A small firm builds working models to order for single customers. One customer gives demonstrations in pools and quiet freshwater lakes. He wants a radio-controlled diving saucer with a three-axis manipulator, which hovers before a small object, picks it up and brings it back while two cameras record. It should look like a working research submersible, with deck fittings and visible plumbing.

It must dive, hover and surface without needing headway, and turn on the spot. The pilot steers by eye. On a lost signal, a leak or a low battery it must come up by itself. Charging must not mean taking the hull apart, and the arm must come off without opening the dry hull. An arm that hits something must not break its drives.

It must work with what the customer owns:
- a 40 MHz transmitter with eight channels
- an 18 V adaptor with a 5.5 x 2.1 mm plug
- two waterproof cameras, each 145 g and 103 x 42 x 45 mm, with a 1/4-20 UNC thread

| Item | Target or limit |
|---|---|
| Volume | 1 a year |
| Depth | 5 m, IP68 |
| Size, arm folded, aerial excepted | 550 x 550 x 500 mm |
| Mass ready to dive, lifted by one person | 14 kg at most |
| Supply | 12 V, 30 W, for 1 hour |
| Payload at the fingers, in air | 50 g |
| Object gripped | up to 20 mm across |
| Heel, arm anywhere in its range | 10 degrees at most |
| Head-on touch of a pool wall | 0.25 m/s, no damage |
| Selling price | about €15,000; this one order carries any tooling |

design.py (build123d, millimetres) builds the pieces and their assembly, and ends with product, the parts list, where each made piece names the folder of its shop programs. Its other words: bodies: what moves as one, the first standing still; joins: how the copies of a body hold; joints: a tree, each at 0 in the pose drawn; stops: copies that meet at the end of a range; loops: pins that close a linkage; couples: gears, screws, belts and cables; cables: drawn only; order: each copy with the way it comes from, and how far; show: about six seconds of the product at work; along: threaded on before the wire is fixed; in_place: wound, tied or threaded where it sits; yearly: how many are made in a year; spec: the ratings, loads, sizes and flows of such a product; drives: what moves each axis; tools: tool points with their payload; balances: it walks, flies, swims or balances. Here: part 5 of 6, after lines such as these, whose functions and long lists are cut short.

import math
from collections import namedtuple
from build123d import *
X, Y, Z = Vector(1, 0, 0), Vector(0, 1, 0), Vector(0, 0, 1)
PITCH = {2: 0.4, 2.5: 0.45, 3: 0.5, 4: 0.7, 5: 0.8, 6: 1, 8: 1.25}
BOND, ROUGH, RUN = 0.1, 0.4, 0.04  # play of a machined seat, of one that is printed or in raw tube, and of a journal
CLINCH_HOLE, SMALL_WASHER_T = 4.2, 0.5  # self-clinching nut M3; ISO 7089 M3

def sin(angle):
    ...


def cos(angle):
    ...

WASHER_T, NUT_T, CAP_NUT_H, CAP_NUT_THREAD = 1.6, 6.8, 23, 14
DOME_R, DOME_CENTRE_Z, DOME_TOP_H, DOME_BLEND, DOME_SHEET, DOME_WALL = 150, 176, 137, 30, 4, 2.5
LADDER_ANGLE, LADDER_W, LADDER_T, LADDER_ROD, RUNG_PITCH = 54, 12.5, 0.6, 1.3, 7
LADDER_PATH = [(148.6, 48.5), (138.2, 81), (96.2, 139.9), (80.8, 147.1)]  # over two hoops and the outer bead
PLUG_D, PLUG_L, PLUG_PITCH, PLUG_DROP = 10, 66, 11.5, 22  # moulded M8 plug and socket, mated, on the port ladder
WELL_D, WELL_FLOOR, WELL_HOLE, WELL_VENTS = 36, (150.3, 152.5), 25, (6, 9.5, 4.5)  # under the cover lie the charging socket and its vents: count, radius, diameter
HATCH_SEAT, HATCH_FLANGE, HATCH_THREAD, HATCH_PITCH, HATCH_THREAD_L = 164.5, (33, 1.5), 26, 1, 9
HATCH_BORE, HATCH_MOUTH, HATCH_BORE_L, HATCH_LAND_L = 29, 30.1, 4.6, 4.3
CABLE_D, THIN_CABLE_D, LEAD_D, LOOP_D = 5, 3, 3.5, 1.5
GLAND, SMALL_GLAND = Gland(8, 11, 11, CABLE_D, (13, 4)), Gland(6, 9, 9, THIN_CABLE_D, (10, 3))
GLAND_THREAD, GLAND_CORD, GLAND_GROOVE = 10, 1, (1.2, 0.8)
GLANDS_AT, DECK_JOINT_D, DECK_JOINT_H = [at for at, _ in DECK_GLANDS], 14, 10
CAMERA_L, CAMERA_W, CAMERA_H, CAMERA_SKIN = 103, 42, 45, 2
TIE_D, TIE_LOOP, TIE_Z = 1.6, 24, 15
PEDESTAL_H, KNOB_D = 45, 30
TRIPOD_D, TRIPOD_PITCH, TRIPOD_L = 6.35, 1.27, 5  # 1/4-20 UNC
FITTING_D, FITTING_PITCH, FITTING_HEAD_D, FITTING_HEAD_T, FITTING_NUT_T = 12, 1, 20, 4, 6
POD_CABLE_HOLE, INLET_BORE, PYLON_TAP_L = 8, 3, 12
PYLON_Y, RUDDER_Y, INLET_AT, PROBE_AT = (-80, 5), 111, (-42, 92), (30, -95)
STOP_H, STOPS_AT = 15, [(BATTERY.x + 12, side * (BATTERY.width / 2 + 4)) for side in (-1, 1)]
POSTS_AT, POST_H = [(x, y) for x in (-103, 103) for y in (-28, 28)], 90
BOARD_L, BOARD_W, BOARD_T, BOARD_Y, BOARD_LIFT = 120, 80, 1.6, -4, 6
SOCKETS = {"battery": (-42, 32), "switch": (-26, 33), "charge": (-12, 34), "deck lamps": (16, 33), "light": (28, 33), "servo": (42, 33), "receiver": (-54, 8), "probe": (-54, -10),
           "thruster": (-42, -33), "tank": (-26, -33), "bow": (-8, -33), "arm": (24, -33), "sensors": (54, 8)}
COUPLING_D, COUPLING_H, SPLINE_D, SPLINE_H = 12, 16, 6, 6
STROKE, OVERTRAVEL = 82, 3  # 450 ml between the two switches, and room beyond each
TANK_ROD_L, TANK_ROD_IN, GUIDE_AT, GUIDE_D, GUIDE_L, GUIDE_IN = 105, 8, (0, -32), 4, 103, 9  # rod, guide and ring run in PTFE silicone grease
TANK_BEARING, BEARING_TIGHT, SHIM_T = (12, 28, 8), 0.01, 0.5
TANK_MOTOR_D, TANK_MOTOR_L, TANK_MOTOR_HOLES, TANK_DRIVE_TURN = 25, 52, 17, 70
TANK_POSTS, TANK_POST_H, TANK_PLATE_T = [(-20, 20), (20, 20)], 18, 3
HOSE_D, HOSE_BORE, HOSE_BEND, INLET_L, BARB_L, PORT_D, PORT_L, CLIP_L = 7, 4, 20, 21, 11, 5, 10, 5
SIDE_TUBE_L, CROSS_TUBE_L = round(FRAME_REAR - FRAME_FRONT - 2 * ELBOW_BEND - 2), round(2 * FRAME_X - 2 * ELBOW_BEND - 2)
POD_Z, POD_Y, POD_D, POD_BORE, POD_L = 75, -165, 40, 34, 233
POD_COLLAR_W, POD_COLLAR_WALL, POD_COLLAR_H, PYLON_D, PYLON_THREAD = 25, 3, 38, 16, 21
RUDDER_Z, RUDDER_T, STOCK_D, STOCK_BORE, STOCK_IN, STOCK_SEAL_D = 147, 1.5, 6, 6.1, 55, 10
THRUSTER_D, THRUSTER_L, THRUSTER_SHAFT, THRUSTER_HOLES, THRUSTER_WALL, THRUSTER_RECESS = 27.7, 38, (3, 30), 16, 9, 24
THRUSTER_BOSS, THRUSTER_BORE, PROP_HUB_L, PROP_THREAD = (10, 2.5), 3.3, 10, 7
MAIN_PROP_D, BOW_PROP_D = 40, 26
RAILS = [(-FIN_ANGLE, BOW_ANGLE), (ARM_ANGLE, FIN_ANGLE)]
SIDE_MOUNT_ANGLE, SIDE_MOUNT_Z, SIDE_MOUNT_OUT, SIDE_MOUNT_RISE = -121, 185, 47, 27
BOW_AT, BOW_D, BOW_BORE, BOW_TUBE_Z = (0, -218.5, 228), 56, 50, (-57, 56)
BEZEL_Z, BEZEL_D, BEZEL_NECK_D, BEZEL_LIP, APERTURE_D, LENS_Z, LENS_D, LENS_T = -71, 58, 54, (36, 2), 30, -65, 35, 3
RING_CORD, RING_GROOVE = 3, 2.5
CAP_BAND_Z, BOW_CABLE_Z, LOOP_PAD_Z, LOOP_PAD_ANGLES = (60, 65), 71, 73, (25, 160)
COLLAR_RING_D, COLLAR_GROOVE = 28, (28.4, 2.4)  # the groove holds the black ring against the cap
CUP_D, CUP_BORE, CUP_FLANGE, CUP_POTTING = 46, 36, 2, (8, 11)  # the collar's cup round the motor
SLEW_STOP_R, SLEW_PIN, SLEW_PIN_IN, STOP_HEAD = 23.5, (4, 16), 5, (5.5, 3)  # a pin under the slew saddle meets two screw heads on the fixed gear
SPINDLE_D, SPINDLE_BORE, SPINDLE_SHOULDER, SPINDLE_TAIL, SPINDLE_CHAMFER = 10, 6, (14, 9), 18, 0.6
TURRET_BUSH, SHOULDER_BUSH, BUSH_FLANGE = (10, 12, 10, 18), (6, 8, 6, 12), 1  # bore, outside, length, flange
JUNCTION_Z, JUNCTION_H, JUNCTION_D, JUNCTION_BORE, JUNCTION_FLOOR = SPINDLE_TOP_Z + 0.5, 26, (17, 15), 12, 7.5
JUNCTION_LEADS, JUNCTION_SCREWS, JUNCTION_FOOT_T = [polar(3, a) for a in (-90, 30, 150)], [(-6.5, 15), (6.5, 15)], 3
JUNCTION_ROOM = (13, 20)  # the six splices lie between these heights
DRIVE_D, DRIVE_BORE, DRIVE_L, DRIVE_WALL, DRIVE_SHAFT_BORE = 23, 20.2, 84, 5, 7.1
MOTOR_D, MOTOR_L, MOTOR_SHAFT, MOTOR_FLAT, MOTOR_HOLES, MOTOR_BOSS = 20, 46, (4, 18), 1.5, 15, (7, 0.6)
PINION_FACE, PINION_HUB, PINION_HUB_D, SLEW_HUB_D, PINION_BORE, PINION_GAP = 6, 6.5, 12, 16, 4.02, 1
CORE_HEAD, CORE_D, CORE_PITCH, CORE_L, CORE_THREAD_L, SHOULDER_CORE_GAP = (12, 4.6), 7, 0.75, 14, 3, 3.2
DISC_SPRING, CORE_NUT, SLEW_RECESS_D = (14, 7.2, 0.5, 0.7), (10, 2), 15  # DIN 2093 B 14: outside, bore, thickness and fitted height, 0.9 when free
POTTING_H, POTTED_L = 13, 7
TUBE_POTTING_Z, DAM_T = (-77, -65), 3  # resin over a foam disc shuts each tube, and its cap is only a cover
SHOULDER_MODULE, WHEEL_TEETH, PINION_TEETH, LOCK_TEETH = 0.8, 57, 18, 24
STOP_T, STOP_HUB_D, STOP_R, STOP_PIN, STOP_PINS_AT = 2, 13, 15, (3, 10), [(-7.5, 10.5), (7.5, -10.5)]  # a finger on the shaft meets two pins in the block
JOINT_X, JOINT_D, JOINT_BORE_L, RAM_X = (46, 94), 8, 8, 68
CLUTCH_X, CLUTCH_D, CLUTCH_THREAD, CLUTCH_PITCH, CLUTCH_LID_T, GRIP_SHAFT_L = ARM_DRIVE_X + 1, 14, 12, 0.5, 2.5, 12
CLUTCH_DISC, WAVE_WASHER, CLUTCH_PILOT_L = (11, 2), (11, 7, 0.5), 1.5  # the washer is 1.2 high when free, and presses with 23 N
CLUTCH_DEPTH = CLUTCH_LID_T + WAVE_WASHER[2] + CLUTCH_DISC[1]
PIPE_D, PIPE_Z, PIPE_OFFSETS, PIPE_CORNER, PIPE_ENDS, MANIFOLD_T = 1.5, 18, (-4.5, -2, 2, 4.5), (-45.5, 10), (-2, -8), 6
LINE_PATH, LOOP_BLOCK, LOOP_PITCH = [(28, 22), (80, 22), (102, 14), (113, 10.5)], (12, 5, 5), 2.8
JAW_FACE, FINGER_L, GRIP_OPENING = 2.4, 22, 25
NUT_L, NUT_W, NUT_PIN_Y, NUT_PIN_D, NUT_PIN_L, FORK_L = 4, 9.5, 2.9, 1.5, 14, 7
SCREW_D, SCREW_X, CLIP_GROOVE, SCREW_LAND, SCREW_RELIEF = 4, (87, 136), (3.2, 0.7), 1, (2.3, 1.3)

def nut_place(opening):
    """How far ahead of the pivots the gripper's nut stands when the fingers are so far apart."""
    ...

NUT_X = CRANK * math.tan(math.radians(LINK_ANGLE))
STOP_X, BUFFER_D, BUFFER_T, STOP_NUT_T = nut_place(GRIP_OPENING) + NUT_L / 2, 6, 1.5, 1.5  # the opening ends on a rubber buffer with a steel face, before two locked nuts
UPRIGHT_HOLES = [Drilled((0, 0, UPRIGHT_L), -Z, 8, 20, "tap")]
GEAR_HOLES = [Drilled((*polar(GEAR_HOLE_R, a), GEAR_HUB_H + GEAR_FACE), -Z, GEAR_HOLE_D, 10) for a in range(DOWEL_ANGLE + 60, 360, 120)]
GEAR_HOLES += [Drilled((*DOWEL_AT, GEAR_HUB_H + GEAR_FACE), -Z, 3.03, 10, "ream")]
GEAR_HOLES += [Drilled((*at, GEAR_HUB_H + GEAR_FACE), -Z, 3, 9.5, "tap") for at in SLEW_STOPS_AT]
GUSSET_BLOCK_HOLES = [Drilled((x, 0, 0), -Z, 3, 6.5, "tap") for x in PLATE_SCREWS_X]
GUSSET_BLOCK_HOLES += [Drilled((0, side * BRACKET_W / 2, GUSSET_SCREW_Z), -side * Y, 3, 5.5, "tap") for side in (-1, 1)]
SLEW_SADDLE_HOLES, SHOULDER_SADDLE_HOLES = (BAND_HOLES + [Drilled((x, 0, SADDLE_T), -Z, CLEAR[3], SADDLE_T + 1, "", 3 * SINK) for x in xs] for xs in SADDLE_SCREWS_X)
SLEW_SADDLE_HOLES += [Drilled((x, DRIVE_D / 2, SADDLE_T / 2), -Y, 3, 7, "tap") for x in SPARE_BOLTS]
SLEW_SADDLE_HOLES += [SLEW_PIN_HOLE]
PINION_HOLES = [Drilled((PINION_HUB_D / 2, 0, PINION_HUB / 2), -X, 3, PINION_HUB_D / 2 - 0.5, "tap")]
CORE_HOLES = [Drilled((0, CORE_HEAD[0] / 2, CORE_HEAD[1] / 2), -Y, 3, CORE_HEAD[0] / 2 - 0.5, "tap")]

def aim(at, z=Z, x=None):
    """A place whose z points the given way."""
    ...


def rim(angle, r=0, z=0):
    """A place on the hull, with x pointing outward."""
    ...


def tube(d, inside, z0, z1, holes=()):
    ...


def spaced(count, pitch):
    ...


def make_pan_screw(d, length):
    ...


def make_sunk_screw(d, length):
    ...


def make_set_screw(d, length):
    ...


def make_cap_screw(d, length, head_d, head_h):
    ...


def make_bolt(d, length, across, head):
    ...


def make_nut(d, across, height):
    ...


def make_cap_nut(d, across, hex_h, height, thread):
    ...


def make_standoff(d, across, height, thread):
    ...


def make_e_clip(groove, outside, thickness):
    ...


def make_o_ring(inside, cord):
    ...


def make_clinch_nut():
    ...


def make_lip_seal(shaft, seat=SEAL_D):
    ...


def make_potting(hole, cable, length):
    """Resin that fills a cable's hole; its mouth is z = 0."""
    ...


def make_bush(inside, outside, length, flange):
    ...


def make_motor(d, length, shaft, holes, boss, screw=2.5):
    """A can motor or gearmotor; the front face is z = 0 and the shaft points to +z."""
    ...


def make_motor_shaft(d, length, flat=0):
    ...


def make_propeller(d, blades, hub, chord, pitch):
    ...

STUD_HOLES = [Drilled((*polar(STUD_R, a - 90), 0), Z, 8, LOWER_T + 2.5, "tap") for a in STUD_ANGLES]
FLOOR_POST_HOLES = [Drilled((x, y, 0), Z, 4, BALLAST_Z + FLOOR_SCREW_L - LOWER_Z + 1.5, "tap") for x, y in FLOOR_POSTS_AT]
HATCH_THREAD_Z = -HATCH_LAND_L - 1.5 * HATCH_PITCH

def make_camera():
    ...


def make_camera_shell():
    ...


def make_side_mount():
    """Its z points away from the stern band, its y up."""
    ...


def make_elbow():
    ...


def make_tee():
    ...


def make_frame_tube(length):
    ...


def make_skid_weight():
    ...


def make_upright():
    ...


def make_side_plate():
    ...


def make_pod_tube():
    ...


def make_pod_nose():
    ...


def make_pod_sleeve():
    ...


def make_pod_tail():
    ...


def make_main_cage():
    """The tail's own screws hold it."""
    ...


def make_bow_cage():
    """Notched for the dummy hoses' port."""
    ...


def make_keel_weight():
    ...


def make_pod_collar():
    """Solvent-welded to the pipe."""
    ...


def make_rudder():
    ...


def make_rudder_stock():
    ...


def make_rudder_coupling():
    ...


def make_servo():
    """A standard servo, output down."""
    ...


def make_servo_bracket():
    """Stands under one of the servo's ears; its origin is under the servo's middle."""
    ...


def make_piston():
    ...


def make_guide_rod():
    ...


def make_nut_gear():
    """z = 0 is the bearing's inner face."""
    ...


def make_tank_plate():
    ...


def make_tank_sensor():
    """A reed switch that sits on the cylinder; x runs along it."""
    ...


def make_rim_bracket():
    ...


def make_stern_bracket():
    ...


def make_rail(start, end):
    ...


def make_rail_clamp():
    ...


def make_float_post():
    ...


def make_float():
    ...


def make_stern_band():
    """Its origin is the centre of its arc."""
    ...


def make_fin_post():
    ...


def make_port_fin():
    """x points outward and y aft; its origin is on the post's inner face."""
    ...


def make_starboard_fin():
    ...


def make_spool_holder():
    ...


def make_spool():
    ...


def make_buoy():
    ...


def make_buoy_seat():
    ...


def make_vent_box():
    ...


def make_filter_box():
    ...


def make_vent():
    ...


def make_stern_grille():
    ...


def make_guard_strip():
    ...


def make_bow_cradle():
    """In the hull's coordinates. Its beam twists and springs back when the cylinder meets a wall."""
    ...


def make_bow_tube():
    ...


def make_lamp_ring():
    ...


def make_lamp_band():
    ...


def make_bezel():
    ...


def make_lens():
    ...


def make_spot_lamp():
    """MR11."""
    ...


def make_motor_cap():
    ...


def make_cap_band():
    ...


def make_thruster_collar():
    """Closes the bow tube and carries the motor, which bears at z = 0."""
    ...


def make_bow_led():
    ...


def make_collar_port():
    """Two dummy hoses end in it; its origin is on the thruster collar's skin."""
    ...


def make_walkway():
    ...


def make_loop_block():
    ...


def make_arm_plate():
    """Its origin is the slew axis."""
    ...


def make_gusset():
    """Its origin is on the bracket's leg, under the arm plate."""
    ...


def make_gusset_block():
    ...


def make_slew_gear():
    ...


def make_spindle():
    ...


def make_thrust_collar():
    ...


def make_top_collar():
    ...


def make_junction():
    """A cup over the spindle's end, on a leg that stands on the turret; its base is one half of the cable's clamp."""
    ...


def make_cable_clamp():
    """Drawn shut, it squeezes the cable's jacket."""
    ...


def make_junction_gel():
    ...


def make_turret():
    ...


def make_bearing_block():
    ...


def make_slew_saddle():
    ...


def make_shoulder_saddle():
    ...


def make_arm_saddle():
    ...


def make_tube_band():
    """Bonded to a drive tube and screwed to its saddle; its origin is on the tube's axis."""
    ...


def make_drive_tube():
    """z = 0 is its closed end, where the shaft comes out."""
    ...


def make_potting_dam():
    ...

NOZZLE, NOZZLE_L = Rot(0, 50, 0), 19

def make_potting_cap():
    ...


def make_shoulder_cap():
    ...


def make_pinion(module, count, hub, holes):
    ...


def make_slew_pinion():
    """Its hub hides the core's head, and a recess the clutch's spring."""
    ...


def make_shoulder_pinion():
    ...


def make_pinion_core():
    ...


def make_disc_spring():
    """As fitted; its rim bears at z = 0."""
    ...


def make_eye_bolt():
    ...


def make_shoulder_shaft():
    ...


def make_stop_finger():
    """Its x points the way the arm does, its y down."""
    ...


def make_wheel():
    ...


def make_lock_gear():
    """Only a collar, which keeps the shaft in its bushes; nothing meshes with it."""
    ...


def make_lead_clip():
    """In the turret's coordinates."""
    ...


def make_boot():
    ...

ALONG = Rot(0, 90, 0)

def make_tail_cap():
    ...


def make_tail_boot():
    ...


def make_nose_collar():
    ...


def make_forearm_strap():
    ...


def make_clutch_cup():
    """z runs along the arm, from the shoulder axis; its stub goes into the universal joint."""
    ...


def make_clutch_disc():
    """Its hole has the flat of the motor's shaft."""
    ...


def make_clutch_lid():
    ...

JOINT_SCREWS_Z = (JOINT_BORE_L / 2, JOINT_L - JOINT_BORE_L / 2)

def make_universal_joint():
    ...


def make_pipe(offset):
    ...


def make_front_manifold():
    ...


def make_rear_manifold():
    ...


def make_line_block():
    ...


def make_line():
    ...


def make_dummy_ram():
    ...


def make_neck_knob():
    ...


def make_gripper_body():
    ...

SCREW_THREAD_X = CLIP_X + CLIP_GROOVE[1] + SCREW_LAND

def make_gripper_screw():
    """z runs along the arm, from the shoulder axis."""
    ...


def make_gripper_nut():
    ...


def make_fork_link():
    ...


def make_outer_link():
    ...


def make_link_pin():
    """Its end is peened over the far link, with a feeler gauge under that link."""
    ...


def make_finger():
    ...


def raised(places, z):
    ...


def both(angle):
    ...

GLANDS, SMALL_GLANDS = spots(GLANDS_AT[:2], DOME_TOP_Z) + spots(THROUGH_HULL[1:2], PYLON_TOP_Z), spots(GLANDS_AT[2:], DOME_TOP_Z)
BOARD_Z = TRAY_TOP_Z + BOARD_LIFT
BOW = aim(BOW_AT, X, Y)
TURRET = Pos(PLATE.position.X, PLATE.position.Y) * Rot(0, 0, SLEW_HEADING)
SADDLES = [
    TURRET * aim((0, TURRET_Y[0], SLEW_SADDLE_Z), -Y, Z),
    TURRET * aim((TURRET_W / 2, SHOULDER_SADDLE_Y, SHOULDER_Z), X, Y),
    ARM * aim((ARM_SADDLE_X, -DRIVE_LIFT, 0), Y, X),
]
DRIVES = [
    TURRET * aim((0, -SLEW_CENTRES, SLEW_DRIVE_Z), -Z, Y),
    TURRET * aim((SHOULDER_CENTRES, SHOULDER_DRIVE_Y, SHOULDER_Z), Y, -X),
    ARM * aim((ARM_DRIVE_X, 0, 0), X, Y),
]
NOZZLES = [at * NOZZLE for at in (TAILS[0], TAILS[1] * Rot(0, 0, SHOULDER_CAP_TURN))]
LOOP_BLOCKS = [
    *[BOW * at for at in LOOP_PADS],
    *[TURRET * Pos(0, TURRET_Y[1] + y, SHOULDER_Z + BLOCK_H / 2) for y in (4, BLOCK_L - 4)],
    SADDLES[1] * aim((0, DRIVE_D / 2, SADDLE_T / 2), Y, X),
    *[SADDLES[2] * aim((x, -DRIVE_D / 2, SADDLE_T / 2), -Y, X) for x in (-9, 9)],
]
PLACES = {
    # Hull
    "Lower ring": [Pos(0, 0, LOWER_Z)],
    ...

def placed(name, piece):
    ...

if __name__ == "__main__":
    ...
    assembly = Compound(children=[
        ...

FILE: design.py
        *placed("Bearing outer ring", tube(TANK_BEARING[1], 17.6, 0, TANK_BEARING[2])),  # Bearing outer ring
        *placed("Bearing inner ring", tube(17.1, TANK_BEARING[0], 0, TANK_BEARING[2])),  # Bearing inner ring
        *placed("Nut gear", make_nut_gear()),  # Nut gear
        *placed("Nut gear shim", tube(15, TANK_BEARING[0] + BOND, 0, SHIM_T)),  # Nut gear shim
        *placed("Nut gear clip", make_e_clip(10, 20, 1.2)),  # Nut gear clip
        *placed("Tank post", make_standoff(3, 5.5, TANK_POST_H, 6)),  # Tank post
        *placed("Tank plate", make_tank_plate()),  # Tank plate
        *placed("Tank plate screw", make_pan_screw(3, 8)),  # Tank plate screw
        *placed("Tank motor", make_motor(TANK_MOTOR_D, TANK_MOTOR_L, MOTOR_SHAFT[0], TANK_MOTOR_HOLES, MOTOR_BOSS, 3)),  # Tank motor
        *placed("Tank motor shaft", make_motor_shaft(*MOTOR_SHAFT, MOTOR_FLAT)),  # Tank motor shaft
        *placed("Tank motor screw", make_pan_screw(3, 6)),  # Tank motor screw
        *placed("Tank pinion", make_pinion(SHOULDER_MODULE, PINION_TEETH, PINION_HUB_D, PINION_HOLES)),  # Tank pinion
        *placed("Pinion screw", make_set_screw(3, 4)),  # Pinion screw
        *placed("Piston", make_piston()),  # Piston
        *placed("Piston ring", make_o_ring(78, 3)),  # Piston ring
        *placed("Piston rod", tube(6, 0, -TANK_ROD_L, 0)),  # Piston rod
        *placed("Guide rod", make_guide_rod()),  # Guide rod
        *placed("Magnet", tube(6, 0, 0, 3)),  # Magnet
        *placed("Tank sensor", make_tank_sensor()),  # Tank sensor
        *placed("Rudder", make_rudder()),  # Rudder
        *placed("Rudder stock", make_rudder_stock()),  # Rudder stock
        *placed("Rudder seal", make_lip_seal(STOCK_D, STOCK_SEAL_D)),  # Rudder seal
        *placed("Rudder coupling", make_rudder_coupling()),  # Rudder coupling
        *placed("Coupling screw", make_set_screw(3, 3)),  # Coupling screw
        *placed("Servo bracket", make_servo_bracket()),  # Servo bracket
        *placed("Bracket screw", make_pan_screw(4, 10)),  # Bracket screw
        *placed("Servo", make_servo()),  # Servo
        *placed("Servo spline", tube(SPLINE_D, 0, -SPLINE_H, 5.9)),  # Servo spline
        *placed("Servo screw", make_pan_screw(2.9, 9.5)),  # Servo screw
        *placed("Pod tube", make_pod_tube()),  # Pod tube
        *placed("Pod nose", make_pod_nose()),  # Pod nose
        *placed("Pod sleeve", make_pod_sleeve()),  # Pod sleeve
        *placed("Keel weight", make_keel_weight()),  # Keel weight
        *placed("Pod collar", make_pod_collar()),  # Pod collar
        *placed("Pod tail", make_pod_tail()),  # Pod tail
        *placed("Tail ring", make_o_ring(31, 2)),  # Tail ring
        *placed("Tail screw", make_pan_screw(3, 8)),  # Tail screw
        *placed("Main motor", make_motor(THRUSTER_D, THRUSTER_L, THRUSTER_SHAFT[0], THRUSTER_HOLES, THRUSTER_BOSS)),  # Main motor
        *placed("Main motor shaft", make_motor_shaft(*THRUSTER_SHAFT)),  # Main motor shaft
        *placed("Thruster seal", make_lip_seal(THRUSTER_SHAFT[0])),  # Thruster seal
        *placed("Thruster screw", make_sunk_screw(2.5, 12)),  # Thruster screw
        *placed("Main propeller", make_propeller(MAIN_PROP_D, 3, 8, 13, 24)),  # Main propeller
        *placed("Main cage", make_main_cage()),  # Main cage
        *placed("Upright", make_upright()),  # Upright
        *placed("Tee", make_tee()),  # Tee
        *placed("Elbow", make_elbow()),  # Elbow
        *placed("Cross tube", make_frame_tube(CROSS_TUBE_L)),  # Cross tube
        *placed("Side tube", make_frame_tube(SIDE_TUBE_L)),  # Side tube
        *placed("Skid weight", make_skid_weight()),  # Skid weight
        *placed("Side plate", make_side_plate()),  # Side plate
        *placed("Side plate screw", make_pan_screw(2.9, 9.5)),  # Side plate screw
        *placed("Rim bracket", make_rim_bracket()),  # Rim bracket
        *placed("Stern bracket", make_stern_bracket()),  # Stern bracket
        *placed("Leg nut", make_clinch_nut()),  # Leg nut
        *placed("Stern nut", make_clinch_nut()),  # Stern nut
        *placed("Rim washer", tube(7, 3.2, 0, SMALL_WASHER_T)),  # Rim washer
        *placed("Long rail", make_rail(*RAILS[0])),  # Long rail
        *placed("Short rail", make_rail(*RAILS[1])),  # Short rail
        *placed("Yellow float", make_float()),  # Yellow float
        *placed("Black float", make_float()),  # Black float
        *placed("Blue float", make_float()),  # Blue float
        *placed("Rail clamp", make_rail_clamp()),  # Rail clamp
        *placed("Float post", make_float_post()),  # Float post
        *placed("Clamp screw", make_pan_screw(2.9, 9.5)),  # Clamp screw
        *placed("Stern band", make_stern_band()),  # Stern band
        *placed("Stern screw", make_pan_screw(3, 8)),  # Stern screw
        *placed("Fin post", make_fin_post()),  # Fin post
        *placed("Post screw", make_pan_screw(3, 10)),  # Post screw
        *placed("Port fin", make_port_fin()),  # Port fin
        *placed("Starboard fin", make_starboard_fin()),  # Starboard fin
        *placed("Fin screw", make_pan_screw(4, 10)),  # Fin screw
        *placed("Fin nut", make_nut(4, 7, 3.2)),  # Fin nut
        *placed("Side mount", make_side_mount()),  # Side mount
        *placed("Side camera", make_camera()),  # Side camera
        *placed("Side camera shell", make_camera_shell()),  # Side camera shell
        *placed("Spool holder", make_spool_holder()),  # Spool holder
        *placed("Holder screw", make_pan_screw(3, 6)),  # Holder screw
        *placed("Spool", make_spool()),  # Spool
        *placed("Spool bolt", make_bolt(4, 45, 7, 2.8)),  # Spool bolt
        *placed("Spool nut", make_cap_nut(4, 7, 3.2, 8, 4.8)),  # Spool nut
        *placed("Buoy seat", make_buoy_seat()),  # Buoy seat
        *placed("Buoy", make_buoy()),  # Buoy
        *placed("Vent box", make_vent_box()),  # Vent box
        *placed("Vent", make_vent()),  # Vent
        *placed("Filter box", make_filter_box()),  # Filter box
        *placed("Stern grille", make_stern_grille()),  # Stern grille
        *placed("Guard strip", make_guard_strip()),  # Guard strip
        *placed("Bow cradle", make_bow_cradle()),  # Bow cradle
        *placed("Bow cradle screw", make_pan_screw(3, 10)),  # Bow cradle screw
        *placed("Bow tube", make_bow_tube()),  # Bow tube
        *placed("Lamp ring", make_lamp_ring()),  # Lamp ring
        *placed("Lamp band", make_lamp_band()),  # Lamp band
        *placed("Bezel", make_bezel()),  # Bezel
        *placed("Bezel ring", make_o_ring(BEZEL_NECK_D, RING_CORD)),  # Bezel ring
        *placed("Lens", make_lens()),  # Lens
        *placed("Spot lamp", make_spot_lamp()),  # Spot lamp
        *placed("Bow LED", make_bow_led()),  # Bow LED
        *placed("Walkway", make_walkway()),  # Walkway
        *placed("Cap ring", make_o_ring(BOW_D - 1, RING_CORD)),  # Cap ring
        *placed("Motor cap", make_motor_cap()),  # Motor cap
        *placed("Cap seal", make_o_ring(46, 3)),  # Cap seal
        *placed("Cap screw", make_pan_screw(3, 8)),  # Cap screw
        *placed("Cap potting", make_potting(CUP_POTTING[0], CABLE_D, CUP_POTTING[1])),  # Cap potting
        *placed("Cap band", make_cap_band()),  # Cap band
        *placed("Thruster collar", make_thruster_collar()),  # Thruster collar
        *placed("Collar ring", make_o_ring(COLLAR_RING_D, RING_CORD)),  # Collar ring
        *placed("Collar port", make_collar_port()),  # Collar port
        *placed("Bow motor", make_motor(THRUSTER_D, THRUSTER_L, THRUSTER_SHAFT[0], THRUSTER_HOLES, THRUSTER_BOSS)),  # Bow motor
        *placed("Bow motor shaft", make_motor_shaft(*THRUSTER_SHAFT)),  # Bow motor shaft
        *placed("Bow propeller", make_propeller(BOW_PROP_D, 5, 7, 7, 33)),  # Bow propeller
        *placed("Bow cage", make_bow_cage()),  # Bow cage
        *placed("Cage screw", make_pan_screw(3, 6)),  # Cage screw
        *placed("Loop block", make_loop_block()),  # Loop block
        *placed("Gusset", make_gusset()),  # Gusset
        *placed("Leg screw", make_pan_screw(3, 6)),  # Leg screw
        *placed("Gusset block", make_gusset_block()),  # Gusset block
        *placed("Gusset screw", make_pan_screw(3, 6)),  # Gusset screw
        *placed("Arm plate", make_arm_plate()),  # Arm plate
        *placed("Plate screw", make_sunk_screw(3, 8)),  # Plate screw
        *placed("Slew gear", make_slew_gear()),  # Slew gear
        *placed("Gear dowel", tube(3, 0, 0, 10)),  # Gear dowel
        *placed("Slew stop", make_cap_screw(3, 6, *STOP_HEAD)),  # Slew stop
        *placed("Spindle", make_spindle()),  # Spindle
        *placed("Spindle nut", make_nut(SPINDLE_D, 16, 5)),  # Spindle nut
        *placed("Thrust collar", make_thrust_collar()),  # Thrust collar
        *placed("Top collar", make_top_collar()),  # Top collar
        *placed("Collar screw", make_set_screw(3, 5)),  # Collar screw
        *placed("Junction", make_junction()),  # Junction
        *placed("Junction gel", make_junction_gel()),  # Junction gel
        *placed("Cable clamp", make_cable_clamp()),  # Cable clamp
        *placed("Cable clamp screw", make_pan_screw(2.9, 9.5)),  # Cable clamp screw
        *placed("Junction screw", make_pan_screw(3, 8)),  # Junction screw
        *placed("Turret", make_turret()),  # Turret
        *placed("Turret bush", make_bush(*TURRET_BUSH)),  # Turret bush
        *placed("Slew saddle", make_slew_saddle()),  # Slew saddle
        *placed("Slew pin", tube(SLEW_PIN[0], 0, 0, SLEW_PIN[1])),  # Slew pin
        *placed("Spare bolt", make_bolt(3, 6, 5.5, 2)),  # Spare bolt
        *placed("Eye bolt", make_eye_bolt()),  # Eye bolt
        *placed("Slew motor", make_motor(MOTOR_D, MOTOR_L, MOTOR_SHAFT[0], MOTOR_HOLES, MOTOR_BOSS)),  # Slew motor
        *placed("Slew motor shaft", make_motor_shaft(*MOTOR_SHAFT, MOTOR_FLAT)),  # Slew motor shaft
        *placed("Slew pinion", make_slew_pinion()),  # Slew pinion
        *placed("Slew cap", make_potting_cap()),  # Slew cap
        *placed("Drive tube", make_drive_tube()),  # Drive tube
        *placed("Drive seal", make_lip_seal(MOTOR_SHAFT[0])),  # Drive seal
        *placed("Drive screw", make_sunk_screw(2.5, 8)),  # Drive screw
        *placed("Potting dam", make_potting_dam()),  # Potting dam
        *placed("Tube potting", tube(DRIVE_BORE - RUN, LEAD_D, *TUBE_POTTING_Z)),  # Tube potting
        *placed("Saddle screw", make_sunk_screw(3, 12)),  # Saddle screw
        *placed("Tube band", make_tube_band()),  # Tube band
        *placed("Band screw", make_pan_screw(3, 6)),  # Band screw
        *placed("Band stud", tube(3, 0, -16, 0)),  # Band stud
        *placed("Band nut", make_nut(3, 5.5, 2.4)),  # Band nut
        *placed("Pinion core", make_pinion_core()),  # Pinion core
        *placed("Core screw", make_set_screw(3, 4)),  # Core screw
        *placed("Core washer", tube(*DISC_SPRING[:2], 0, SHIM_T)),  # Core washer
        *placed("Disc spring", make_disc_spring()),  # Disc spring
        *placed("Core nut", make_nut(CORE_D, *CORE_NUT)),  # Core nut
        *placed("Lead potting", make_potting(LEAD_D + 1.5, LEAD_D, POTTED_L)),  # Lead potting
        *placed("Shoulder saddle", make_shoulder_saddle()),  # Shoulder saddle
        *placed("Shoulder motor", make_motor(MOTOR_D, MOTOR_L, MOTOR_SHAFT[0], MOTOR_HOLES, MOTOR_BOSS)),  # Shoulder motor
        *placed("Shoulder motor shaft", make_motor_shaft(*MOTOR_SHAFT, MOTOR_FLAT)),  # Shoulder motor shaft
        *placed("Shoulder pinion", make_shoulder_pinion()),  # Shoulder pinion
        *placed("Shoulder cap", make_shoulder_cap()),  # Shoulder cap
        *placed("Bearing block", make_bearing_block()),  # Bearing block
        *placed("Shoulder bush", make_bush(*SHOULDER_BUSH)),  # Shoulder bush
        *placed("Block screw", make_sunk_screw(3, 22)),  # Block screw
        *placed("Shoulder pin", tube(STOP_PIN[0], 0, 0, STOP_PIN[1])),  # Shoulder pin
        *placed("Lead clip", make_lead_clip()),  # Lead clip
        *placed("Shoulder shaft", make_shoulder_shaft()),  # Shoulder shaft
        *placed("Lock gear", make_lock_gear()),  # Lock gear
        *placed("Lock screw", make_set_screw(3, 6)),  # Lock screw
        *placed("Stop finger", make_stop_finger()),  # Stop finger
        *placed("Wheel", make_wheel()),  # Wheel
        *placed("Boot", make_boot()),  # Boot
        *placed("Arm saddle", make_arm_saddle()),  # Arm saddle
        *placed("Arm screw", make_set_screw(3, 8)),  # Arm screw
        *placed("Gripper motor", make_motor(MOTOR_D, MOTOR_L, MOTOR_SHAFT[0], MOTOR_HOLES, MOTOR_BOSS)),  # Gripper motor
        *placed("Gripper motor shaft", make_motor_shaft(MOTOR_SHAFT[0], GRIP_SHAFT_L, MOTOR_FLAT)),  # Gripper motor shaft
        *placed("Tail cap", make_tail_cap()),  # Tail cap
        *placed("Tail boot", make_tail_boot()),  # Tail boot
        *placed("Nose collar", make_nose_collar()),  # Nose collar
        *placed("Forearm strap", make_forearm_strap()),  # Forearm strap
        *placed("Root screw", make_pan_screw(3, 8)),  # Root screw
        *placed("Root nut", make_nut(3, 5.5, 2.4)),  # Root nut
        *placed("Tip screw", make_pan_screw(2, 4)),  # Tip screw
        *placed("Clutch cup", make_clutch_cup()),  # Clutch cup
        *placed("Clutch disc", make_clutch_disc()),  # Clutch disc
        *placed("Wave washer", tube(*WAVE_WASHER[:2], 0, WAVE_WASHER[2])),  # Wave washer
        *placed("Clutch lid", make_clutch_lid()),  # Clutch lid
        *placed("Universal joint", make_universal_joint()),  # Universal joint
        *placed("Joint screw", make_set_screw(3, 3)),  # Joint screw
        *placed("Front manifold", make_front_manifold()),  # Front manifold
        *placed("Rear manifold", make_rear_manifold()),  # Rear manifold
        *placed("Pipe A", make_pipe(PIPE_OFFSETS[0])),  # Pipe A
        *placed("Pipe B", make_pipe(PIPE_OFFSETS[1])),  # Pipe B
        *placed("Pipe C", make_pipe(PIPE_OFFSETS[2])),  # Pipe C
        *placed("Pipe D", make_pipe(PIPE_OFFSETS[3])),  # Pipe D
        *placed("Line block", make_line_block()),  # Line block
        *placed("Line", make_line()),  # Line
        *placed("Dummy ram", make_dummy_ram()),  # Dummy ram
        *placed("Small ram", make_dummy_ram()),  # Small ram
        *placed("Gripper body", make_gripper_body()),  # Gripper body
        *placed("Neck knob", make_neck_knob()),  # Neck knob
        *placed("Gripper screw", make_gripper_screw()),  # Gripper screw
        *placed("Screw clip", make_e_clip(3.2, 7, 0.6)),  # Screw clip
        *placed("Thrust washer", tube(JOINT_D, SCREW_D + BOND, 0, SHIM_T)),  # Thrust washer
        *placed("Gripper nut", make_gripper_nut()),  # Gripper nut
        *placed("Stop washer", tube(BUFFER_D, 3 + BOND, 0, SHIM_T)),  # Stop washer
        *placed("Buffer", tube(BUFFER_D, 3 + BOND, 0, BUFFER_T)),  # Buffer
        *placed("Stop nut", make_nut(3, 5.5, STOP_NUT_T)),  # Stop nut
        *placed("Nut pin", tube(NUT_PIN_D, 0, 0, NUT_PIN_L)),  # Nut pin
        *placed("Fork link", make_fork_link()),  # Fork link
        *placed("Outer link", make_outer_link()),  # Outer link
        *placed("Link pin", make_link_pin()),  # Link pin
        *placed("Finger", make_finger()),  # Finger
    ])


# The product's lists

def copies(name, *numbers):
    return [f"{name}-{k}" for k in numbers or range(1, len(PLACES[name]) + 1)]


def lot(*items):
    """Copies, from names of pieces and lists of copies."""
    return [copy for item in items for copy in (copies(item) if isinstance(item, str) else item)]


def xyz(vector):
    return list(vector)


def point(at, x=0, y=0, z=0):
    return xyz((at * Pos(x, y, z)).position)


def way(at, direction=Z):
    return (at * Pos(direction)).position - at.position


def made(material, finish, *names, **more):
    return {name: {"folder": name.lower().replace(" ", "_"), "material": material, "finish": finish, **more} for name in names}


def standard(size, *names, **more):
    return {name: {"bought": size, **more} for name in names}


def fastener(size, *names):
    return standard(size, *names, material=STAINLESS, finish="stainless steel")


def bought(title, material, finish, grams, *names, **more):
    return standard(title, *names, material=material, finish=finish, grams=grams, **more)


def thread(male, d, z0, z1, pitch=None, at=Pos()):
    return {"male": male, "d": d, "pitch": pitch or PITCH[d], "from": point(at, z=z0), "to": point(at, z=z1)}


def tapped(holes):
    return [thread(False, hole.d, 0, hole.depth, at=aim(hole.at, hole.along)) for hole in holes if hole.kind == "tap"]


def motor(title, name, grams, holes=MOTOR_HOLES, screw=2.5, shaft_grams=3, **shaft):
    front = [thread(False, screw, 0, -4, at=Pos(x, 0)) for x in both(holes / 2)]
    return {**bought(title, "steel", "zinc steel", grams - shaft_grams, name, threads=front), **bought(title, "stainless steel", "stainless steel", shaft_grams, name + " shaft", **shaft)}


def standoff(name, d, height, grams):
    ends = [thread(True, d, 0, -6), thread(False, d, height, height - min(3 * d, height - 0.6))]
    return bought(f"hexagon spacer M{d} x {height}, male-female", "brass", "brass", grams, name, threads=ends)


def compression_gland(name, gland, grams):
    title = f"cable gland M{gland.d}, IP68, for {gland.cable - 1:g} to {gland.cable + 0.2:g} mm cable, nickel-plated brass"
    return bought(title, "brass", "chrome", grams, name, threads=[thread(True, gland.d, 0, -GLAND_THREAD)])


def join(kind, first, second):
    """Each of the first with the one second, or pair by pair."""
    first, second = lot(first), lot(second)
    return [[a, b, kind] for a, b in zip(first, second * len(first) if len(second) == 1 else second)]


def glue(base, *items):
    return [pair for item in items for pair in join("glue", item, base)]


def hinge(name, on, at, direction=Z, **more):
    return {"name": name, "type": "hinge", "on": on, "moves": name, "at": point(at), "axis": xyz(way(at, direction)), **more}


def slide(name, on, at, direction, **more):
    return {**hinge(name, on, at, direction, **more), "type": "slide"}


def drive(joint, name, rated, peak, speed):
    return {"joint": joint, "by": lot(name, name + " shaft"), "rated": rated, "peak": peak, "speed": speed}


def start(item):
    return [{"put": lot(item)}]


def put(direction, travel, *items):
    """A step for each item, all from the same side."""
    return [{"put": [item] if str(item).startswith("@") else lot(item), "from": xyz(direction), "travel": travel} for item in items]


def each(name, *numbers, own=Z, travel=30):
    """A step for each copy, which comes along its own axis."""
    return [step for copy in copies(name, *numbers) for step in put(way(PLACES[name][int(copy.split("-")[-1]) - 1], own), travel, [copy])]


def poured(item):
    return [{"put": lot(item), "in_place": "poured"}]


def group(name, *steps):
    return {"group": name, "steps": [step for some in steps for step in some]}


def sealed_drive(k, name):
    ahead = way(DRIVES[k - 1])
    closed = put(ahead, 25, copies("Drive screw", 2 * k - 1, 2 * k)) + put(-ahead, 30, copies("Potting dam", k)) + poured(copies("Tube potting", k))
    return start(copies("Drive tube", k)) + put(ahead, 10, copies("Drive seal", k)) + put(-ahead, 110, lot(name, name + " shaft")) + closed


def strapped(k, *screws):
    return put(way(SADDLES[k - 1]), 35, copies("Tube band", 2 * k - 1, 2 * k)) + each("Band screw", *screws, travel=8)


def route(body, at, *points):
    return [(body, Vector(point(at, *p))) for p in points]


def hull(*points):
    return route("hull", Pos(), *points)


def round_hull(*points):
    """Points by angle, radius and height."""
    return [("hull", rim(*p).position) for p in points]


def socket(name, shift=0):
    x, y = SOCKETS[name]
    return hull(*((x + shift, y + BOARD_Y, BOARD_Z + BOARD_T + z) for z in (7, 13)))


def through_gland(at, gland):
    return route("hull", at, *((0, 0, z) for z in (-GLAND_THREAD, 2 - GLAND_THREAD, gland.height - 2, gland.height)))


def deck_lamp(k):
    return route("hull", PLACES["Deck lamp"][k], (0, 0, -10), (0, 0, -4), (0, 0, 0))


def bow_leds(*numbers):
    return [stop for k in numbers for stop in route("hull", PLACES["Bow LED"][k], (0, 0, -5.6))]


def on_ladder(shift, *points):
    """Points just over the port ladder, so many degrees beside its middle."""
    return round_hull(*((LADDER_ANGLE + shift, r + 4, DOME_CENTRE_Z + h + 5.5) for r, h in points))


def plug(k, *heights):
    return route("hull", PLACES["Cable plug"][k], *((0, 0, z * PLUG_L / 2) for z in heights))


def deck_lead(k, name, loop, over_deck):
    """From a socket round a loop, through a gland, out of the cable box and over the deck to its plug on the port ladder."""
    bend = route("hull", GLANDS[k], *((0, 3 * CABLE_D * (cos(a) - 1), GLAND.height + 3 * CABLE_D * sin(a)) for a in (30, 60, 90)))
    return cable(CABLE_D, "yellow rubber", socket(name), hull(*loop), through_gland(GLANDS[k], GLAND), bend, hull(*over_deck), on_ladder(3 * k - 1.5, *LADDER_PATH[:1:-1]), plug(k, 1.1, 0.8, 0))

def cable(d, finish, *runs):
    """At each stop it heads along the arc through that stop and its neighbours."""
    stops = [stop for run in runs for stop in run]
    legs = [(b - a) / (b - a).length ** 2 for (_, a), (_, b) in zip(stops, stops[1:])]
    ways = [legs[0], *(a + b for a, b in zip(legs, legs[1:])), legs[-1]]
    return {"d": d, "finish": finish, "through": [[body, xyz(p), xyz(w.normalized())] for (body, p), w in zip(stops, ways)]}


def wires(d, colours, side, *runs):
    """Single wires that run side by side."""
    return [cable(d, f"{colour} rubber", [(body, p + side * shift) for run in runs for body, p in run]) for colour, shift in zip(colours.split(), spaced(len(colours.split()), d + 0.1))]


def tie(camera, colour):
    """A cable tie that hangs from a camera's back cover."""
    return cable(TIE_D, colour, route("hull", camera * Pos(0, CAMERA_L / 2 + 3.2, TIE_Z - TIE_LOOP / 2), *((TIE_LOOP / 2.4 * sin(a), 0, -TIE_LOOP / 2 * cos(a)) for a in range(0, 361, 45))))


def loops(first, second, crown, lean=0):
    """Four dummy hoses between two rows of ports, each row a body and a place."""
    (body_a, a), (body_b, b), out = first, second, []
    for k, x in enumerate(spaced(4, LOOP_PITCH)):
        begin, end = (Vector(point(at, x)) for at in (a, b))
        top = (begin + end) / 2 + crown.normalized() * (crown.length + lean * k)
        through = [[body_a, xyz(begin), xyz(way(a))], [body_a, xyz(top), xyz((end - begin).normalized())], [body_b, xyz(end), xyz(-way(b))]]
        out.append({"d": LOOP_D, "finish": RUBBER, "through": through})
    return out


YELLOW, BLACK, WHITE, RED, BLUE = "#f0c800 paint", "black paint", "white paint", "#e0303c plastic", "#1e4f96 plastic"
ALLOY, SHEET_ALLOY, STAINLESS, BRASS = "aluminium 6061-T6", "aluminium 5052-H32", "stainless steel 316", "brass C360"
SLOW_MOTOR, FAST_MOTOR, CAN_MOTOR = "DC gear motor 20 mm 12 V, 1000:1, 15 rpm, 0.3 N m", "DC gear motor 20 mm 12 V, 31:1, 450 rpm, 0.05 N m", "DC motor 28 x 38, 12 V 12 W, 6000 rpm, shaft 3 x 30 with M3 end"
SHAFT_THREAD, HUB_THREAD = [thread(True, 3, THRUSTER_SHAFT[1] - PROP_THREAD - 2, THRUSTER_SHAFT[1])], [thread(False, 3, 0, PROP_THREAD)]
SIDES = ("left", "right")
SLIP_HUB = ("Pinion core", "Core screw", "Core washer", "Disc spring", "Core nut")
ARM_SLIP, GRIP_SLIP = 0.3, 0.04  # N m
SCREW_PITCH, TANK_PITCH = PITCH[3], PITCH[6]
GRIP_RANGE = [round((NUT_X - nut_place(opening)) * 360 / SCREW_PITCH) for opening in (GRIP_OPENING, 0.2)]
TANK_TURNS = STROKE / TANK_PITCH
SWUNG_OUT = 135
RUBBER = "black rubber"
PORTS = raised(LOOP_BLOCKS, 2)
JUNCTION = [route("slew", TURRET, *((x, y, JUNCTION_Z + z) for z in (JUNCTION_ROOM[1], JUNCTION_H + 1))) for x, y in JUNCTION_LEADS]
ARM_SPLICE = route("slew", TURRET, (0, 0, JUNCTION_Z + JUNCTION_ROOM[0]))
INTO_CAPS = [route("slew", at, (0, 0, NOZZLE_L + 2), (0, 0, NOZZLE_L - POTTED_L), (0, 0, 6)) + route("slew", drive_at, (0, 0, 4 - DRIVE_L), (0, 0, TUBE_POTTING_Z[1]), (0, 0, -DRIVE_WALL - MOTOR_L - 3))
             for at, drive_at in zip(NOZZLES, DRIVES)]
DECK_SPLICE, BOW_SPLICE = route("hull", PLACES["Deck joint"][0], (0, 0, DECK_JOINT_H - 4)), route("hull", BOW, (16, 0, 34))
BOW_CORES = route("hull", BOW, (19, 0, BOW_CABLE_Z), (16.3, 0, BOW_CABLE_Z - 4), (16, 0, 55))
POD_SPLICE = hull((0, PYLON_Y[1], POD_Z + 14))
TRAY_SLOT_Y = BOARD_Y - BOARD_W / 2 - 12
# The loops in which the dome's leads lie
BOW_LOOP = [(-10, -37, 289), (-16, -37, 295), (-27, -37, 298), (-54, -25, 297), (-66, 0, 295), (-65, 27, 294), (-57, 43, 293), (-42, 48, 293), (-27, 40, 293), (-22, 22, 292), (-15, 7, 289), (2, 1, 286),
            (11, 1, 288), (17, 1, 294)]
ARM_LOOP = [(26, -37, 289), (32, -37, 295), (43, -36, 298), (66, -23, 295), (76, 4, 291), (77, 44, 284), (72, 62, 282), (58, 69, 283), (45, 63, 286), (41, 46, 289), (41, 18, 286), (41, 9, 288), (41, 3, 294)]
LAMP_LOOP = [(16, 31, 286), (16, 37, 290), (14, 47, 288), (6, 61, 278), (-14, 74, 269), (-52, 85, 264), (-68, 77, 266), (-61, 63, 274), (-22, 62, 287), (10, 56, 293), (20, 47, 293), (22, 40, 294), (22, 35, 297)]
AERIAL_LOOP = [(-65, -27, 264), (-61, -27, 270), (-62, -25, 278), (-70, -10, 285), (-78, 14, 284), (-88, 23, 280), (-98, 13, 278), (-95, -11, 284), (-82, -38, 287), (-50, -62, 289), (-12, -57, 292), (-2, -48, 293),
               (0, -42, 294), (0, -37, 297)]
CHARGE_LOOP = [(-12, 35, 286), (-12, 44, 283), (-14, 52, 268), (-20, 60, 250), (-42, 67, 238), (-70, 72, 234), (-83, 86, 233), (-70, 100, 235), (-42, 100, 239), (-16, 90, 239), (-3, 95, 247)]

product = {
    "name": "30 model diving saucer with manipulator",
    "yearly": 1,  # a model builder's one-off
    "balances": True,  # it swims
    "pieces": {
        **made("ABS", YELLOW, "Lower ring", threads=tapped(STUD_HOLES + FLOOR_POST_HOLES)),
        **made("ABS", YELLOW, "Upper ring", "Lower hull", "Dome", "Rib", "Rib foot"),
        **made("ABS", "dark grey plastic", "Tray"),
        **made("ABS", "black plastic", "Charging well", threads=[thread(False, HATCH_THREAD, HATCH_SEAT - HATCH_BORE_L, WELL_FLOOR[1] + 1.5 * HATCH_PITCH, HATCH_PITCH)]),
        **made(ALLOY, "aluminium", "Hatch plug", threads=[thread(True, HATCH_THREAD, HATCH_THREAD_Z, -HATCH_THREAD_L, HATCH_PITCH)]),
        **made("PETG", "clear", "Window"),
        **made("foam", "black rubber", "Gasket", "Battery pad", "Potting dam"),  # closed-cell EPDM
        **made("acrylic", "clear", "Stern band", "Port fin", "Starboard fin", "Lens"),
        **made("acrylic", "#d8cc70 plastic", "Pod sleeve"),
        **made("PVC", YELLOW, "Pod tube", "Pod nose", "Pod collar"),
        **made("PVC", "white plastic", "Bow tube"),
        **made("PVC", "grey plastic", "Tank cylinder", "Tank head", "Tank end", "Piston"),
        **made("PVC", "black plastic", "Cross tube", "Side tube"),
        **made("PVC", "black plastic", "Upright", threads=tapped(UPRIGHT_HOLES)),
        **made("acetal (POM)", "black plastic", "Wheel"),
        **made("acetal (POM)", "white plastic", "Slew pinion", "Thrust collar"),
        **made("PA12", YELLOW, "Strut", "Sill", "Mesh collar", "Hatch collar", "Deck box", "Buoy seat", "Vent box", "Filter box", "Shoulder cap", "Tail cap", "Neck knob", "Cap band"),
        **made("PA12", BLACK, "Hatch cover", "Cable box", "Cable lid", "Plinth", "Deck fin", "Rail clamp", "Float post", "Vent", "Bow cradle", "Walkway", "Junction", "Slew cap", "Tail boot", "Nose collar"),
        **made("PA12", BLACK, "Cable clamp", "Collar port", "Guard strip", "Main cage", "Bow cage"),
        **made("PA12", WHITE, "Lamp ring", "Motor cap"),
        **made("PA12", YELLOW, "Small ram", folder="dummy_ram"),
        **made("PA12", "silver paint", "Loop block", "Front manifold", "Rear manifold", "Line block", "Dummy ram"),
        **made("PA12", "#b89a4a paint", "Lead clip"),
        **made("PA12", "dark grey plastic", "Servo bracket", "Tank cradle", "Light foot"),
        **made("brass C260", YELLOW, "Low hoop", "Middle hoop", "Side hoop", "Rudder"),
        **made("brass C260", BLACK, "Ladder"),
        **made("brass C260", "brass", "Rudder stock", "Clutch disc"),
        **made(BRASS, "brass", "Inlet", "Lamp band", "Rudder tube", "Rudder coupling", "Nut gear", "Lock gear", "Gripper body", "Fork link", "Outer link", "Tank pinion", "Shoulder pinion"),
        **made(BRASS, "brass", "Gripper nut", threads=[thread(False, 3, -NUT_L / 2, NUT_L / 2, at=ALONG)]),
        **made(BRASS, "brass", "Clutch lid", threads=[thread(True, CLUTCH_THREAD, 0, CLUTCH_LID_T, CLUTCH_PITCH)]),
        **made(STAINLESS, BLACK, "Clutch cup", threads=[thread(False, CLUTCH_THREAD, CLUTCH_X, CLUTCH_X + CLUTCH_DEPTH - 3 * CLUTCH_PITCH, CLUTCH_PITCH)]),
        **made(STAINLESS, "stainless steel", "Pinion core", threads=[*tapped(CORE_HOLES), thread(True, CORE_D, CORE_L - CORE_THREAD_L, CORE_L, CORE_PITCH)]),
        **made(STAINLESS, "stainless steel", "Gripper screw", threads=[thread(True, 3, SCREW_THREAD_X + SCREW_RELIEF[1], SCREW_X[1])]),
        **made(STAINLESS, "stainless steel", "Gap washer", "Guard wire", "Guide rod", "Spindle", "Shoulder shaft", "Stop finger", "Pipe A", "Pipe B", "Pipe C", "Pipe D", "Line"),
        **made(STAINLESS, "stainless steel", "Link pin", set=True),
        **made(STAINLESS, "stainless steel", "Tube band", flexible=True),
        **made(STAINLESS, BLACK, "Long rail", "Short rail", "Forearm strap", "Rim bracket", "Stern bracket"),
        **made("mild steel S235", "zinc steel", "Trim weight", "Keel weight", "Skid weight"),
        **made(SHEET_ALLOY, "aluminium", "Battery strap", "Tank plate", "Gusset", "Doubler"),
        **made(SHEET_ALLOY, BLACK, "Deck grille", "Stern grille", "Fin post", "Spool holder"),
        **made(SHEET_ALLOY, YELLOW, "Side plate"),
        **made(ALLOY, "aluminium", "Ballast plate", "Front pylon", "Floor post", "Arm plate", "Bearing block", "Shoulder saddle", "Arm saddle"),
        **made(ALLOY, "aluminium", "Pylon", threads=[thread(True, FITTING_D, 2, PYLON_THREAD, FITTING_PITCH), thread(False, GLAND.d, PYLON_THREAD, PYLON_THREAD - PYLON_TAP_L)]),
        **made(ALLOY, "aluminium", "Slew saddle", threads=tapped(SLEW_SADDLE_HOLES)),
        **made(ALLOY, "aluminium", "Slew gear", threads=tapped(GEAR_HOLES)),
        **made(ALLOY, "aluminium", "Gusset block", threads=tapped(GUSSET_BLOCK_HOLES)),
        **made(ALLOY, "chrome", "Bezel"),
        **made(ALLOY, BLACK, "Turret", "Top collar"),
        **made(ALLOY, YELLOW, "Drive tube", "Finger"),
        **made(ALLOY, YELLOW, "Pod tail", "Thruster collar"),  # they lead the motors' heat into the water
        **made("FR4", "#1c7a3c plastic", "Controller", "Light board"),
        **fastener("ROD M8x70", "Stud"),
        **fastener("ROD M6x105", "Piston rod"),
        **fastener("ROD M6x80", "Trim stud"),
        **fastener("ROD M3x16", "Band stud"),
        **fastener("ISO4032 M8", "Lock nut", "Flange nut"),
        **fastener("ISO4032 M6", "Trim nut"),
        **fastener("ISO4032 M4", "Fin nut"),
        **fastener("ISO4032 M3", "Spacer nut", "Band nut", "Root nut"),
        **fastener("ISO4035 M12x1", "Hull nut"),
        **fastener("ISO4035 M10x1", "Spindle nut"),
        **fastener("ISO4035 M8x1", "Socket nut"),
        **fastener("ISO4035 M8", "Gland nut"),
        **fastener("ISO4035 M6", "Small gland nut"),
        **fastener("ISO4035 M3", "Stop nut"),
        **fastener("DIN1587 M4", "Spool nut"),
        **standard("CLINCH M3", "Leg nut", "Stern nut", material="stainless steel A286, age-hardened", finish="stainless steel"),  # the type for stainless sheet to 90 HRB
        **fastener("ISO7089 M8", "Flange washer"),
        **fastener("ISO7089 M3", "Rim washer"),
        **fastener("ISO7045 M4x10", "Tray screw", "Cradle screw", "Bracket screw", "Fin screw"),
        **fastener("ISO7045 M4x8", "Strap screw"),
        **fastener("ISO7045 M4x12", "End screw"),
        **fastener("ISO7045 M3x10", "Post screw", "Bow cradle screw"),
        **fastener("ISO7045 M3x8", "Tank plate screw", "Stern screw", "Root screw", "Cap screw", "Junction screw", "Tail screw"),
        **fastener("ISO7045 M3x6", "Board screw", "Holder screw", "Leg screw", "Band screw", "Cage screw", "Tank motor screw", "Gusset screw"),
        **fastener("ISO7045 M2x4", "Tip screw"),
        **fastener("TAPPING 2.9x9.5", "Servo screw", "Side plate screw", "Clamp screw", "Cable clamp screw"),
        **fastener("ISO10642 M4x35", "Floor screw"),
        **fastener("ISO10642 M3x22", "Block screw"),
        **fastener("ISO10642 M3x12", "Saddle screw"),
        **fastener("ISO10642 M3x8", "Plate screw"),
        **fastener("ISO10642 M2.5x12", "Thruster screw"),
        **fastener("ISO10642 M2.5x8", "Drive screw"),
        **fastener("ISO4017 M4x45", "Spool bolt"),
        **fastener("ISO4017 M3x6", "Spare bolt"),
        **fastener("ISO4026 M3x8", "Arm screw"),
        **fastener("ISO4026 M3x6", "Lock screw"),
        **fastener("ISO4026 M3x5", "Collar screw"),
        **fastener("ISO4026 M3x4", "Pinion screw", "Core screw"),
        **fastener("ISO4026 M3x3", "Joint screw", "Coupling screw"),
        **fastener("ISO2338 3x10", "Gear dowel", "Shoulder pin"),
        **fastener("ISO2338 4x16", "Slew pin"),
        **fastener("ISO2338 2.5x20", "Handle pin"),
        **fastener("ISO4762 M3x6", "Slew stop"),
        **fastener("ISO2338 1.5x14", "Nut pin"),
        **fastener("DIN6799 10", "Nut gear clip"),
        **fastener("DIN6799 3.2", "Screw clip"),
        **standard("BEARING 6001", "Bearing outer ring", "Bearing inner ring"),
        **standard("ORING 283x4", "Hull ring"),
        **standard("ORING 78x3", "Piston ring"),
        **standard("ORING 55x3", "Cap ring"),
        **standard("ORING 54x3", "Bezel ring"),
        **standard("ORING 46x3", "Cap seal"),
        **standard("ORING 31x2", "Tail ring"),
        **standard("ORING 28x3", "Collar ring"),
        **standard("ORING 26x1.5", "Hatch ring"),
        **standard("ORING 8x1", "Gland ring"),
        **standard("ORING 6x1", "Small gland ring"),
        **standard("MAGNET 6x3", "Magnet"),
        **standard("JACK 5.5x2.1", "Charging socket"),
        **bought("high dome nut M8, nylon", "PA6", YELLOW, 3, "Cap nut", threads=[thread(False, 8, 0, CAP_NUT_THREAD)]),
        **bought("eye bolt M3", "brass", YELLOW, 4, "Eye bolt", threads=[thread(True, 3, 0, -4)]),
        **bought("model boat pad eye 8, plated brass", "brass", "chrome", 1, "Rib eye"),
        **standoff("Tray post", 4, POST_H, 31),
        **standoff("Battery stop", 4, STOP_H, 5),
        **standoff("Tank post", 3, TANK_POST_H, 3),
        **standoff("Board spacer", 3, BOARD_LIFT, 1),
        **bought("sealing washer 12 x 20 x 2, EPDM", "rubber EPDM", "black rubber", 0.5, "Hull washer"),
        **compression_gland("Gland", GLAND, 7),
        **compression_gland("Small gland", SMALL_GLAND, 4),
        **bought("wire connector, one pole, plug and socket", "PA6", "white plastic", 1, "Aerial plug"),
        **bought("lip seal 4 x 8 x 2, NBR", "rubber NBR", "black rubber", 0.1, "Drive seal"),
        **bought("lip seal 6 x 10 x 2, NBR", "rubber NBR", "black rubber", 0.1, "Rudder seal"),
        **bought("lip seal 3 x 8 x 2, NBR", "rubber NBR", "black rubber", 0.1, "Thruster seal"),
        **bought("potting resin, polyurethane", "resin", "black plastic", 0.1, "Lead potting"),
        **bought("potting resin, polyurethane", "resin", "black plastic", 0.4, "Cap potting"),
        **bought("potting resin, polyurethane", "resin", "black plastic", 4, "Tube potting"),
        **bought("potting resin, polyurethane, soft and re-enterable", "resin", "black plastic", 2, "Junction gel"),
        **bought("gel-filled cable joint 14 x 10", "PC", "black plastic", 2, "Deck joint"),
        **bought("moulded cable plug and socket M8, 6 poles, 1.5 A, IP68", "TPU", "black plastic", 12, "Cable plug"),  # the bow's has its pins on the dome's side, the arm's its sockets
        **bought("twin clip for 10 mm plugs", "PA6", "black plastic", 0.5, "Plug clip"),
        **bought("shim ring 12 x 15 x 0.5", "steel", "steel", 0.3, "Nut gear shim"),
        **bought("polymer thrust washer 4 x 8 x 0.5", "PTFE", "black plastic", 0.1, "Thrust washer"),
        **bought("shim ring 3 x 6 x 0.5", "stainless steel", "stainless steel", 0.1, "Stop washer"),
        **bought("rubber washer 3 x 6 x 1.5, EPDM", "rubber EPDM", "black rubber", 0.1, "Buffer"),
        **bought("wave washer 7 x 11, free height 1.2, 23 N at 0.5", "stainless spring steel 301", "stainless steel", 0.1, "Wave washer"),
        **bought("disc spring DIN 2093 B 14 x 7.2 x 0.5, free height 0.9, 210 N at 0.7", "stainless spring steel 301", "stainless steel", 0.4, "Disc spring"),
        **bought("shim ring 7 x 14 x 0.5", "stainless steel", "stainless steel", 0.4, "Core washer"),
        **bought("thin nut M7 x 0.75, 10 x 2", "stainless steel", "stainless steel", 0.7, "Core nut", threads=[thread(False, CORE_D, 0, CORE_NUT[1], CORE_PITCH)]),
        **bought("spring hose clip 7", "stainless steel", "stainless steel", 0.6, "Hose clip"),
        **bought("shaft boot 13 x 18, EPDM", "rubber EPDM", "dark grey rubber", 2, "Boot"),
        **bought("flanged polymer bush 10 x 12 x 10", "acetal (POM)", "black plastic", 0.7, "Turret bush"),
        **bought("flanged polymer bush 6 x 8 x 6", "acetal (POM)", "black plastic", 0.3, "Shoulder bush"),
        **bought("double universal joint 8 x 48, bores 4", "stainless steel", "stainless steel", 14, "Universal joint",
                 threads=[thread(False, 3, SCREW_D / 2, JOINT_D / 2, at=aim((0, 0, z), X)) for z in JOINT_SCREWS_Z]),
        **bought("silicone hose 4 x 7", "silicone", "white rubber", 3, "Hose", tube=HOSE_D),
        **bought("hose elbow M5, barb 4", "brass", "brass", 9, "Hose elbow", threads=[thread(True, PORT_D, 0, -PORT_L)]),
        **bought("conduit elbow 16, PVC", "PVC", "black plastic", 6, "Elbow"),
        **bought("conduit tee 16, PVC", "PVC", "black plastic", 6, "Tee"),
        **bought("net float 35 x 43, yellow", "PVC", "#e8dc14 plastic", 9, "Yellow float"),
        **bought("net float 35 x 43, black", "PVC", "#26262c plastic", 9, "Black float"),
        **bought("net float 35 x 43, blue", "PVC", BLUE, 9, "Blue float"),
        **bought("spool of braided line 26 x 37", "PA6", "white plastic", 14, "Spool"),
        **bought("hollow ball 50", "ABS", YELLOW, 10, "Buoy"),
        **bought("model boat propeller 40 x 24 pitch, three blades, M3", "brass", "brass", 8, "Main propeller", threads=HUB_THREAD),
        **bought("model boat propeller 26 x 33 pitch, five blades, M3", "brass", "brass", 4, "Bow propeller", threads=HUB_THREAD),
        **bought("waterproof sports camera, yellow", "PC", "black plastic", 125, "Top camera", threads=[thread(False, TRIPOD_D, 0, TRIPOD_L + 1, TRIPOD_PITCH)]),
        **bought("waterproof sports camera, yellow", "PC", "#f0d214 plastic", 20, "Top camera shell"),
        **bought("waterproof sports camera, red", "PC", "black plastic", 125, "Side camera", threads=[thread(False, TRIPOD_D, 0, TRIPOD_L + 1, TRIPOD_PITCH)]),
        **bought("waterproof sports camera, red", "PC", RED, 20, "Side camera shell"),
        **bought("adhesive camera pedestal 1/4-20", "ABS", "black plastic", 26, "Pedestal", threads=[thread(True, TRIPOD_D, PEDESTAL_H, PEDESTAL_H + TRIPOD_L, TRIPOD_PITCH)]),
        **bought("adhesive camera side mount 1/4-20", "ABS", "black plastic", 20, "Side mount",
                 threads=[thread(True, TRIPOD_D, SIDE_MOUNT_RISE, SIDE_MOUNT_RISE + TRIPOD_L, TRIPOD_PITCH, aim((0, 0, SIDE_MOUNT_OUT), Y))]),
        **bought("whip aerial 40 MHz with spring foot", "PA6", "black plastic", 8, "Aerial foot"),
        **bought("whip aerial 40 MHz with spring foot", "stainless steel", YELLOW, 5, "Aerial whip"),
        **bought("sealed lead battery 12 V 3.4 Ah", "ABS", "dark grey plastic", 1300, "Battery"),
        **bought("radio receiver 40 MHz, 8 channels, 5 V, PPM output", "ABS", "grey plastic", 15, "Receiver"),
        **bought("magnetic main switch 12 V 10 A", "ABS", "black plastic", 12, "Main switch"),
        **bought("leak probe, two pins", "ABS", "black plastic", 2, "Leak probe"),
        **bought("reed switch for cylinders, 5 V", "ABS", "black plastic", 1, "Tank sensor"),
        **bought("LED spot lamp MR11 12 V 2 W", "glass", "chrome", 18, "Spot lamp"),
        **bought("LED lamp 8 mm 12 V 0.2 W, sealed", "acrylic", "clear", 1, "Deck lamp"),
        **bought("LED strip 12 V 0.4 W, in a clear sleeve", "PVC", "clear", 2, "Light strip"),
        **bought("LED button lamp 8 mm 12 V 0.2 W, sealed", "acrylic", "#e6ecf2 plastic", 1, "Bow LED"),
        **bought("standard servo 5 V 0.5 N m", "ABS", "black plastic", 53, "Servo"),
        **bought("standard servo 5 V 0.5 N m", "brass", "brass", 2, "Servo spline"),
        **motor(SLOW_MOTOR, "Slew motor", 48),
        **motor(SLOW_MOTOR, "Shoulder motor", 48),
        **motor(FAST_MOTOR, "Gripper motor", 44, shaft_grams=1.5),
        **motor("DC gear motor 25 mm 12 V, 34:1, 250 rpm, 0.2 N m", "Tank motor", 100, TANK_MOTOR_HOLES, 3),
        **motor(CAN_MOTOR, "Main motor", 70, THRUSTER_HOLES, threads=SHAFT_THREAD),
        **motor(CAN_MOTOR, "Bow motor", 70, THRUSTER_HOLES, threads=SHAFT_THREAD),
    },
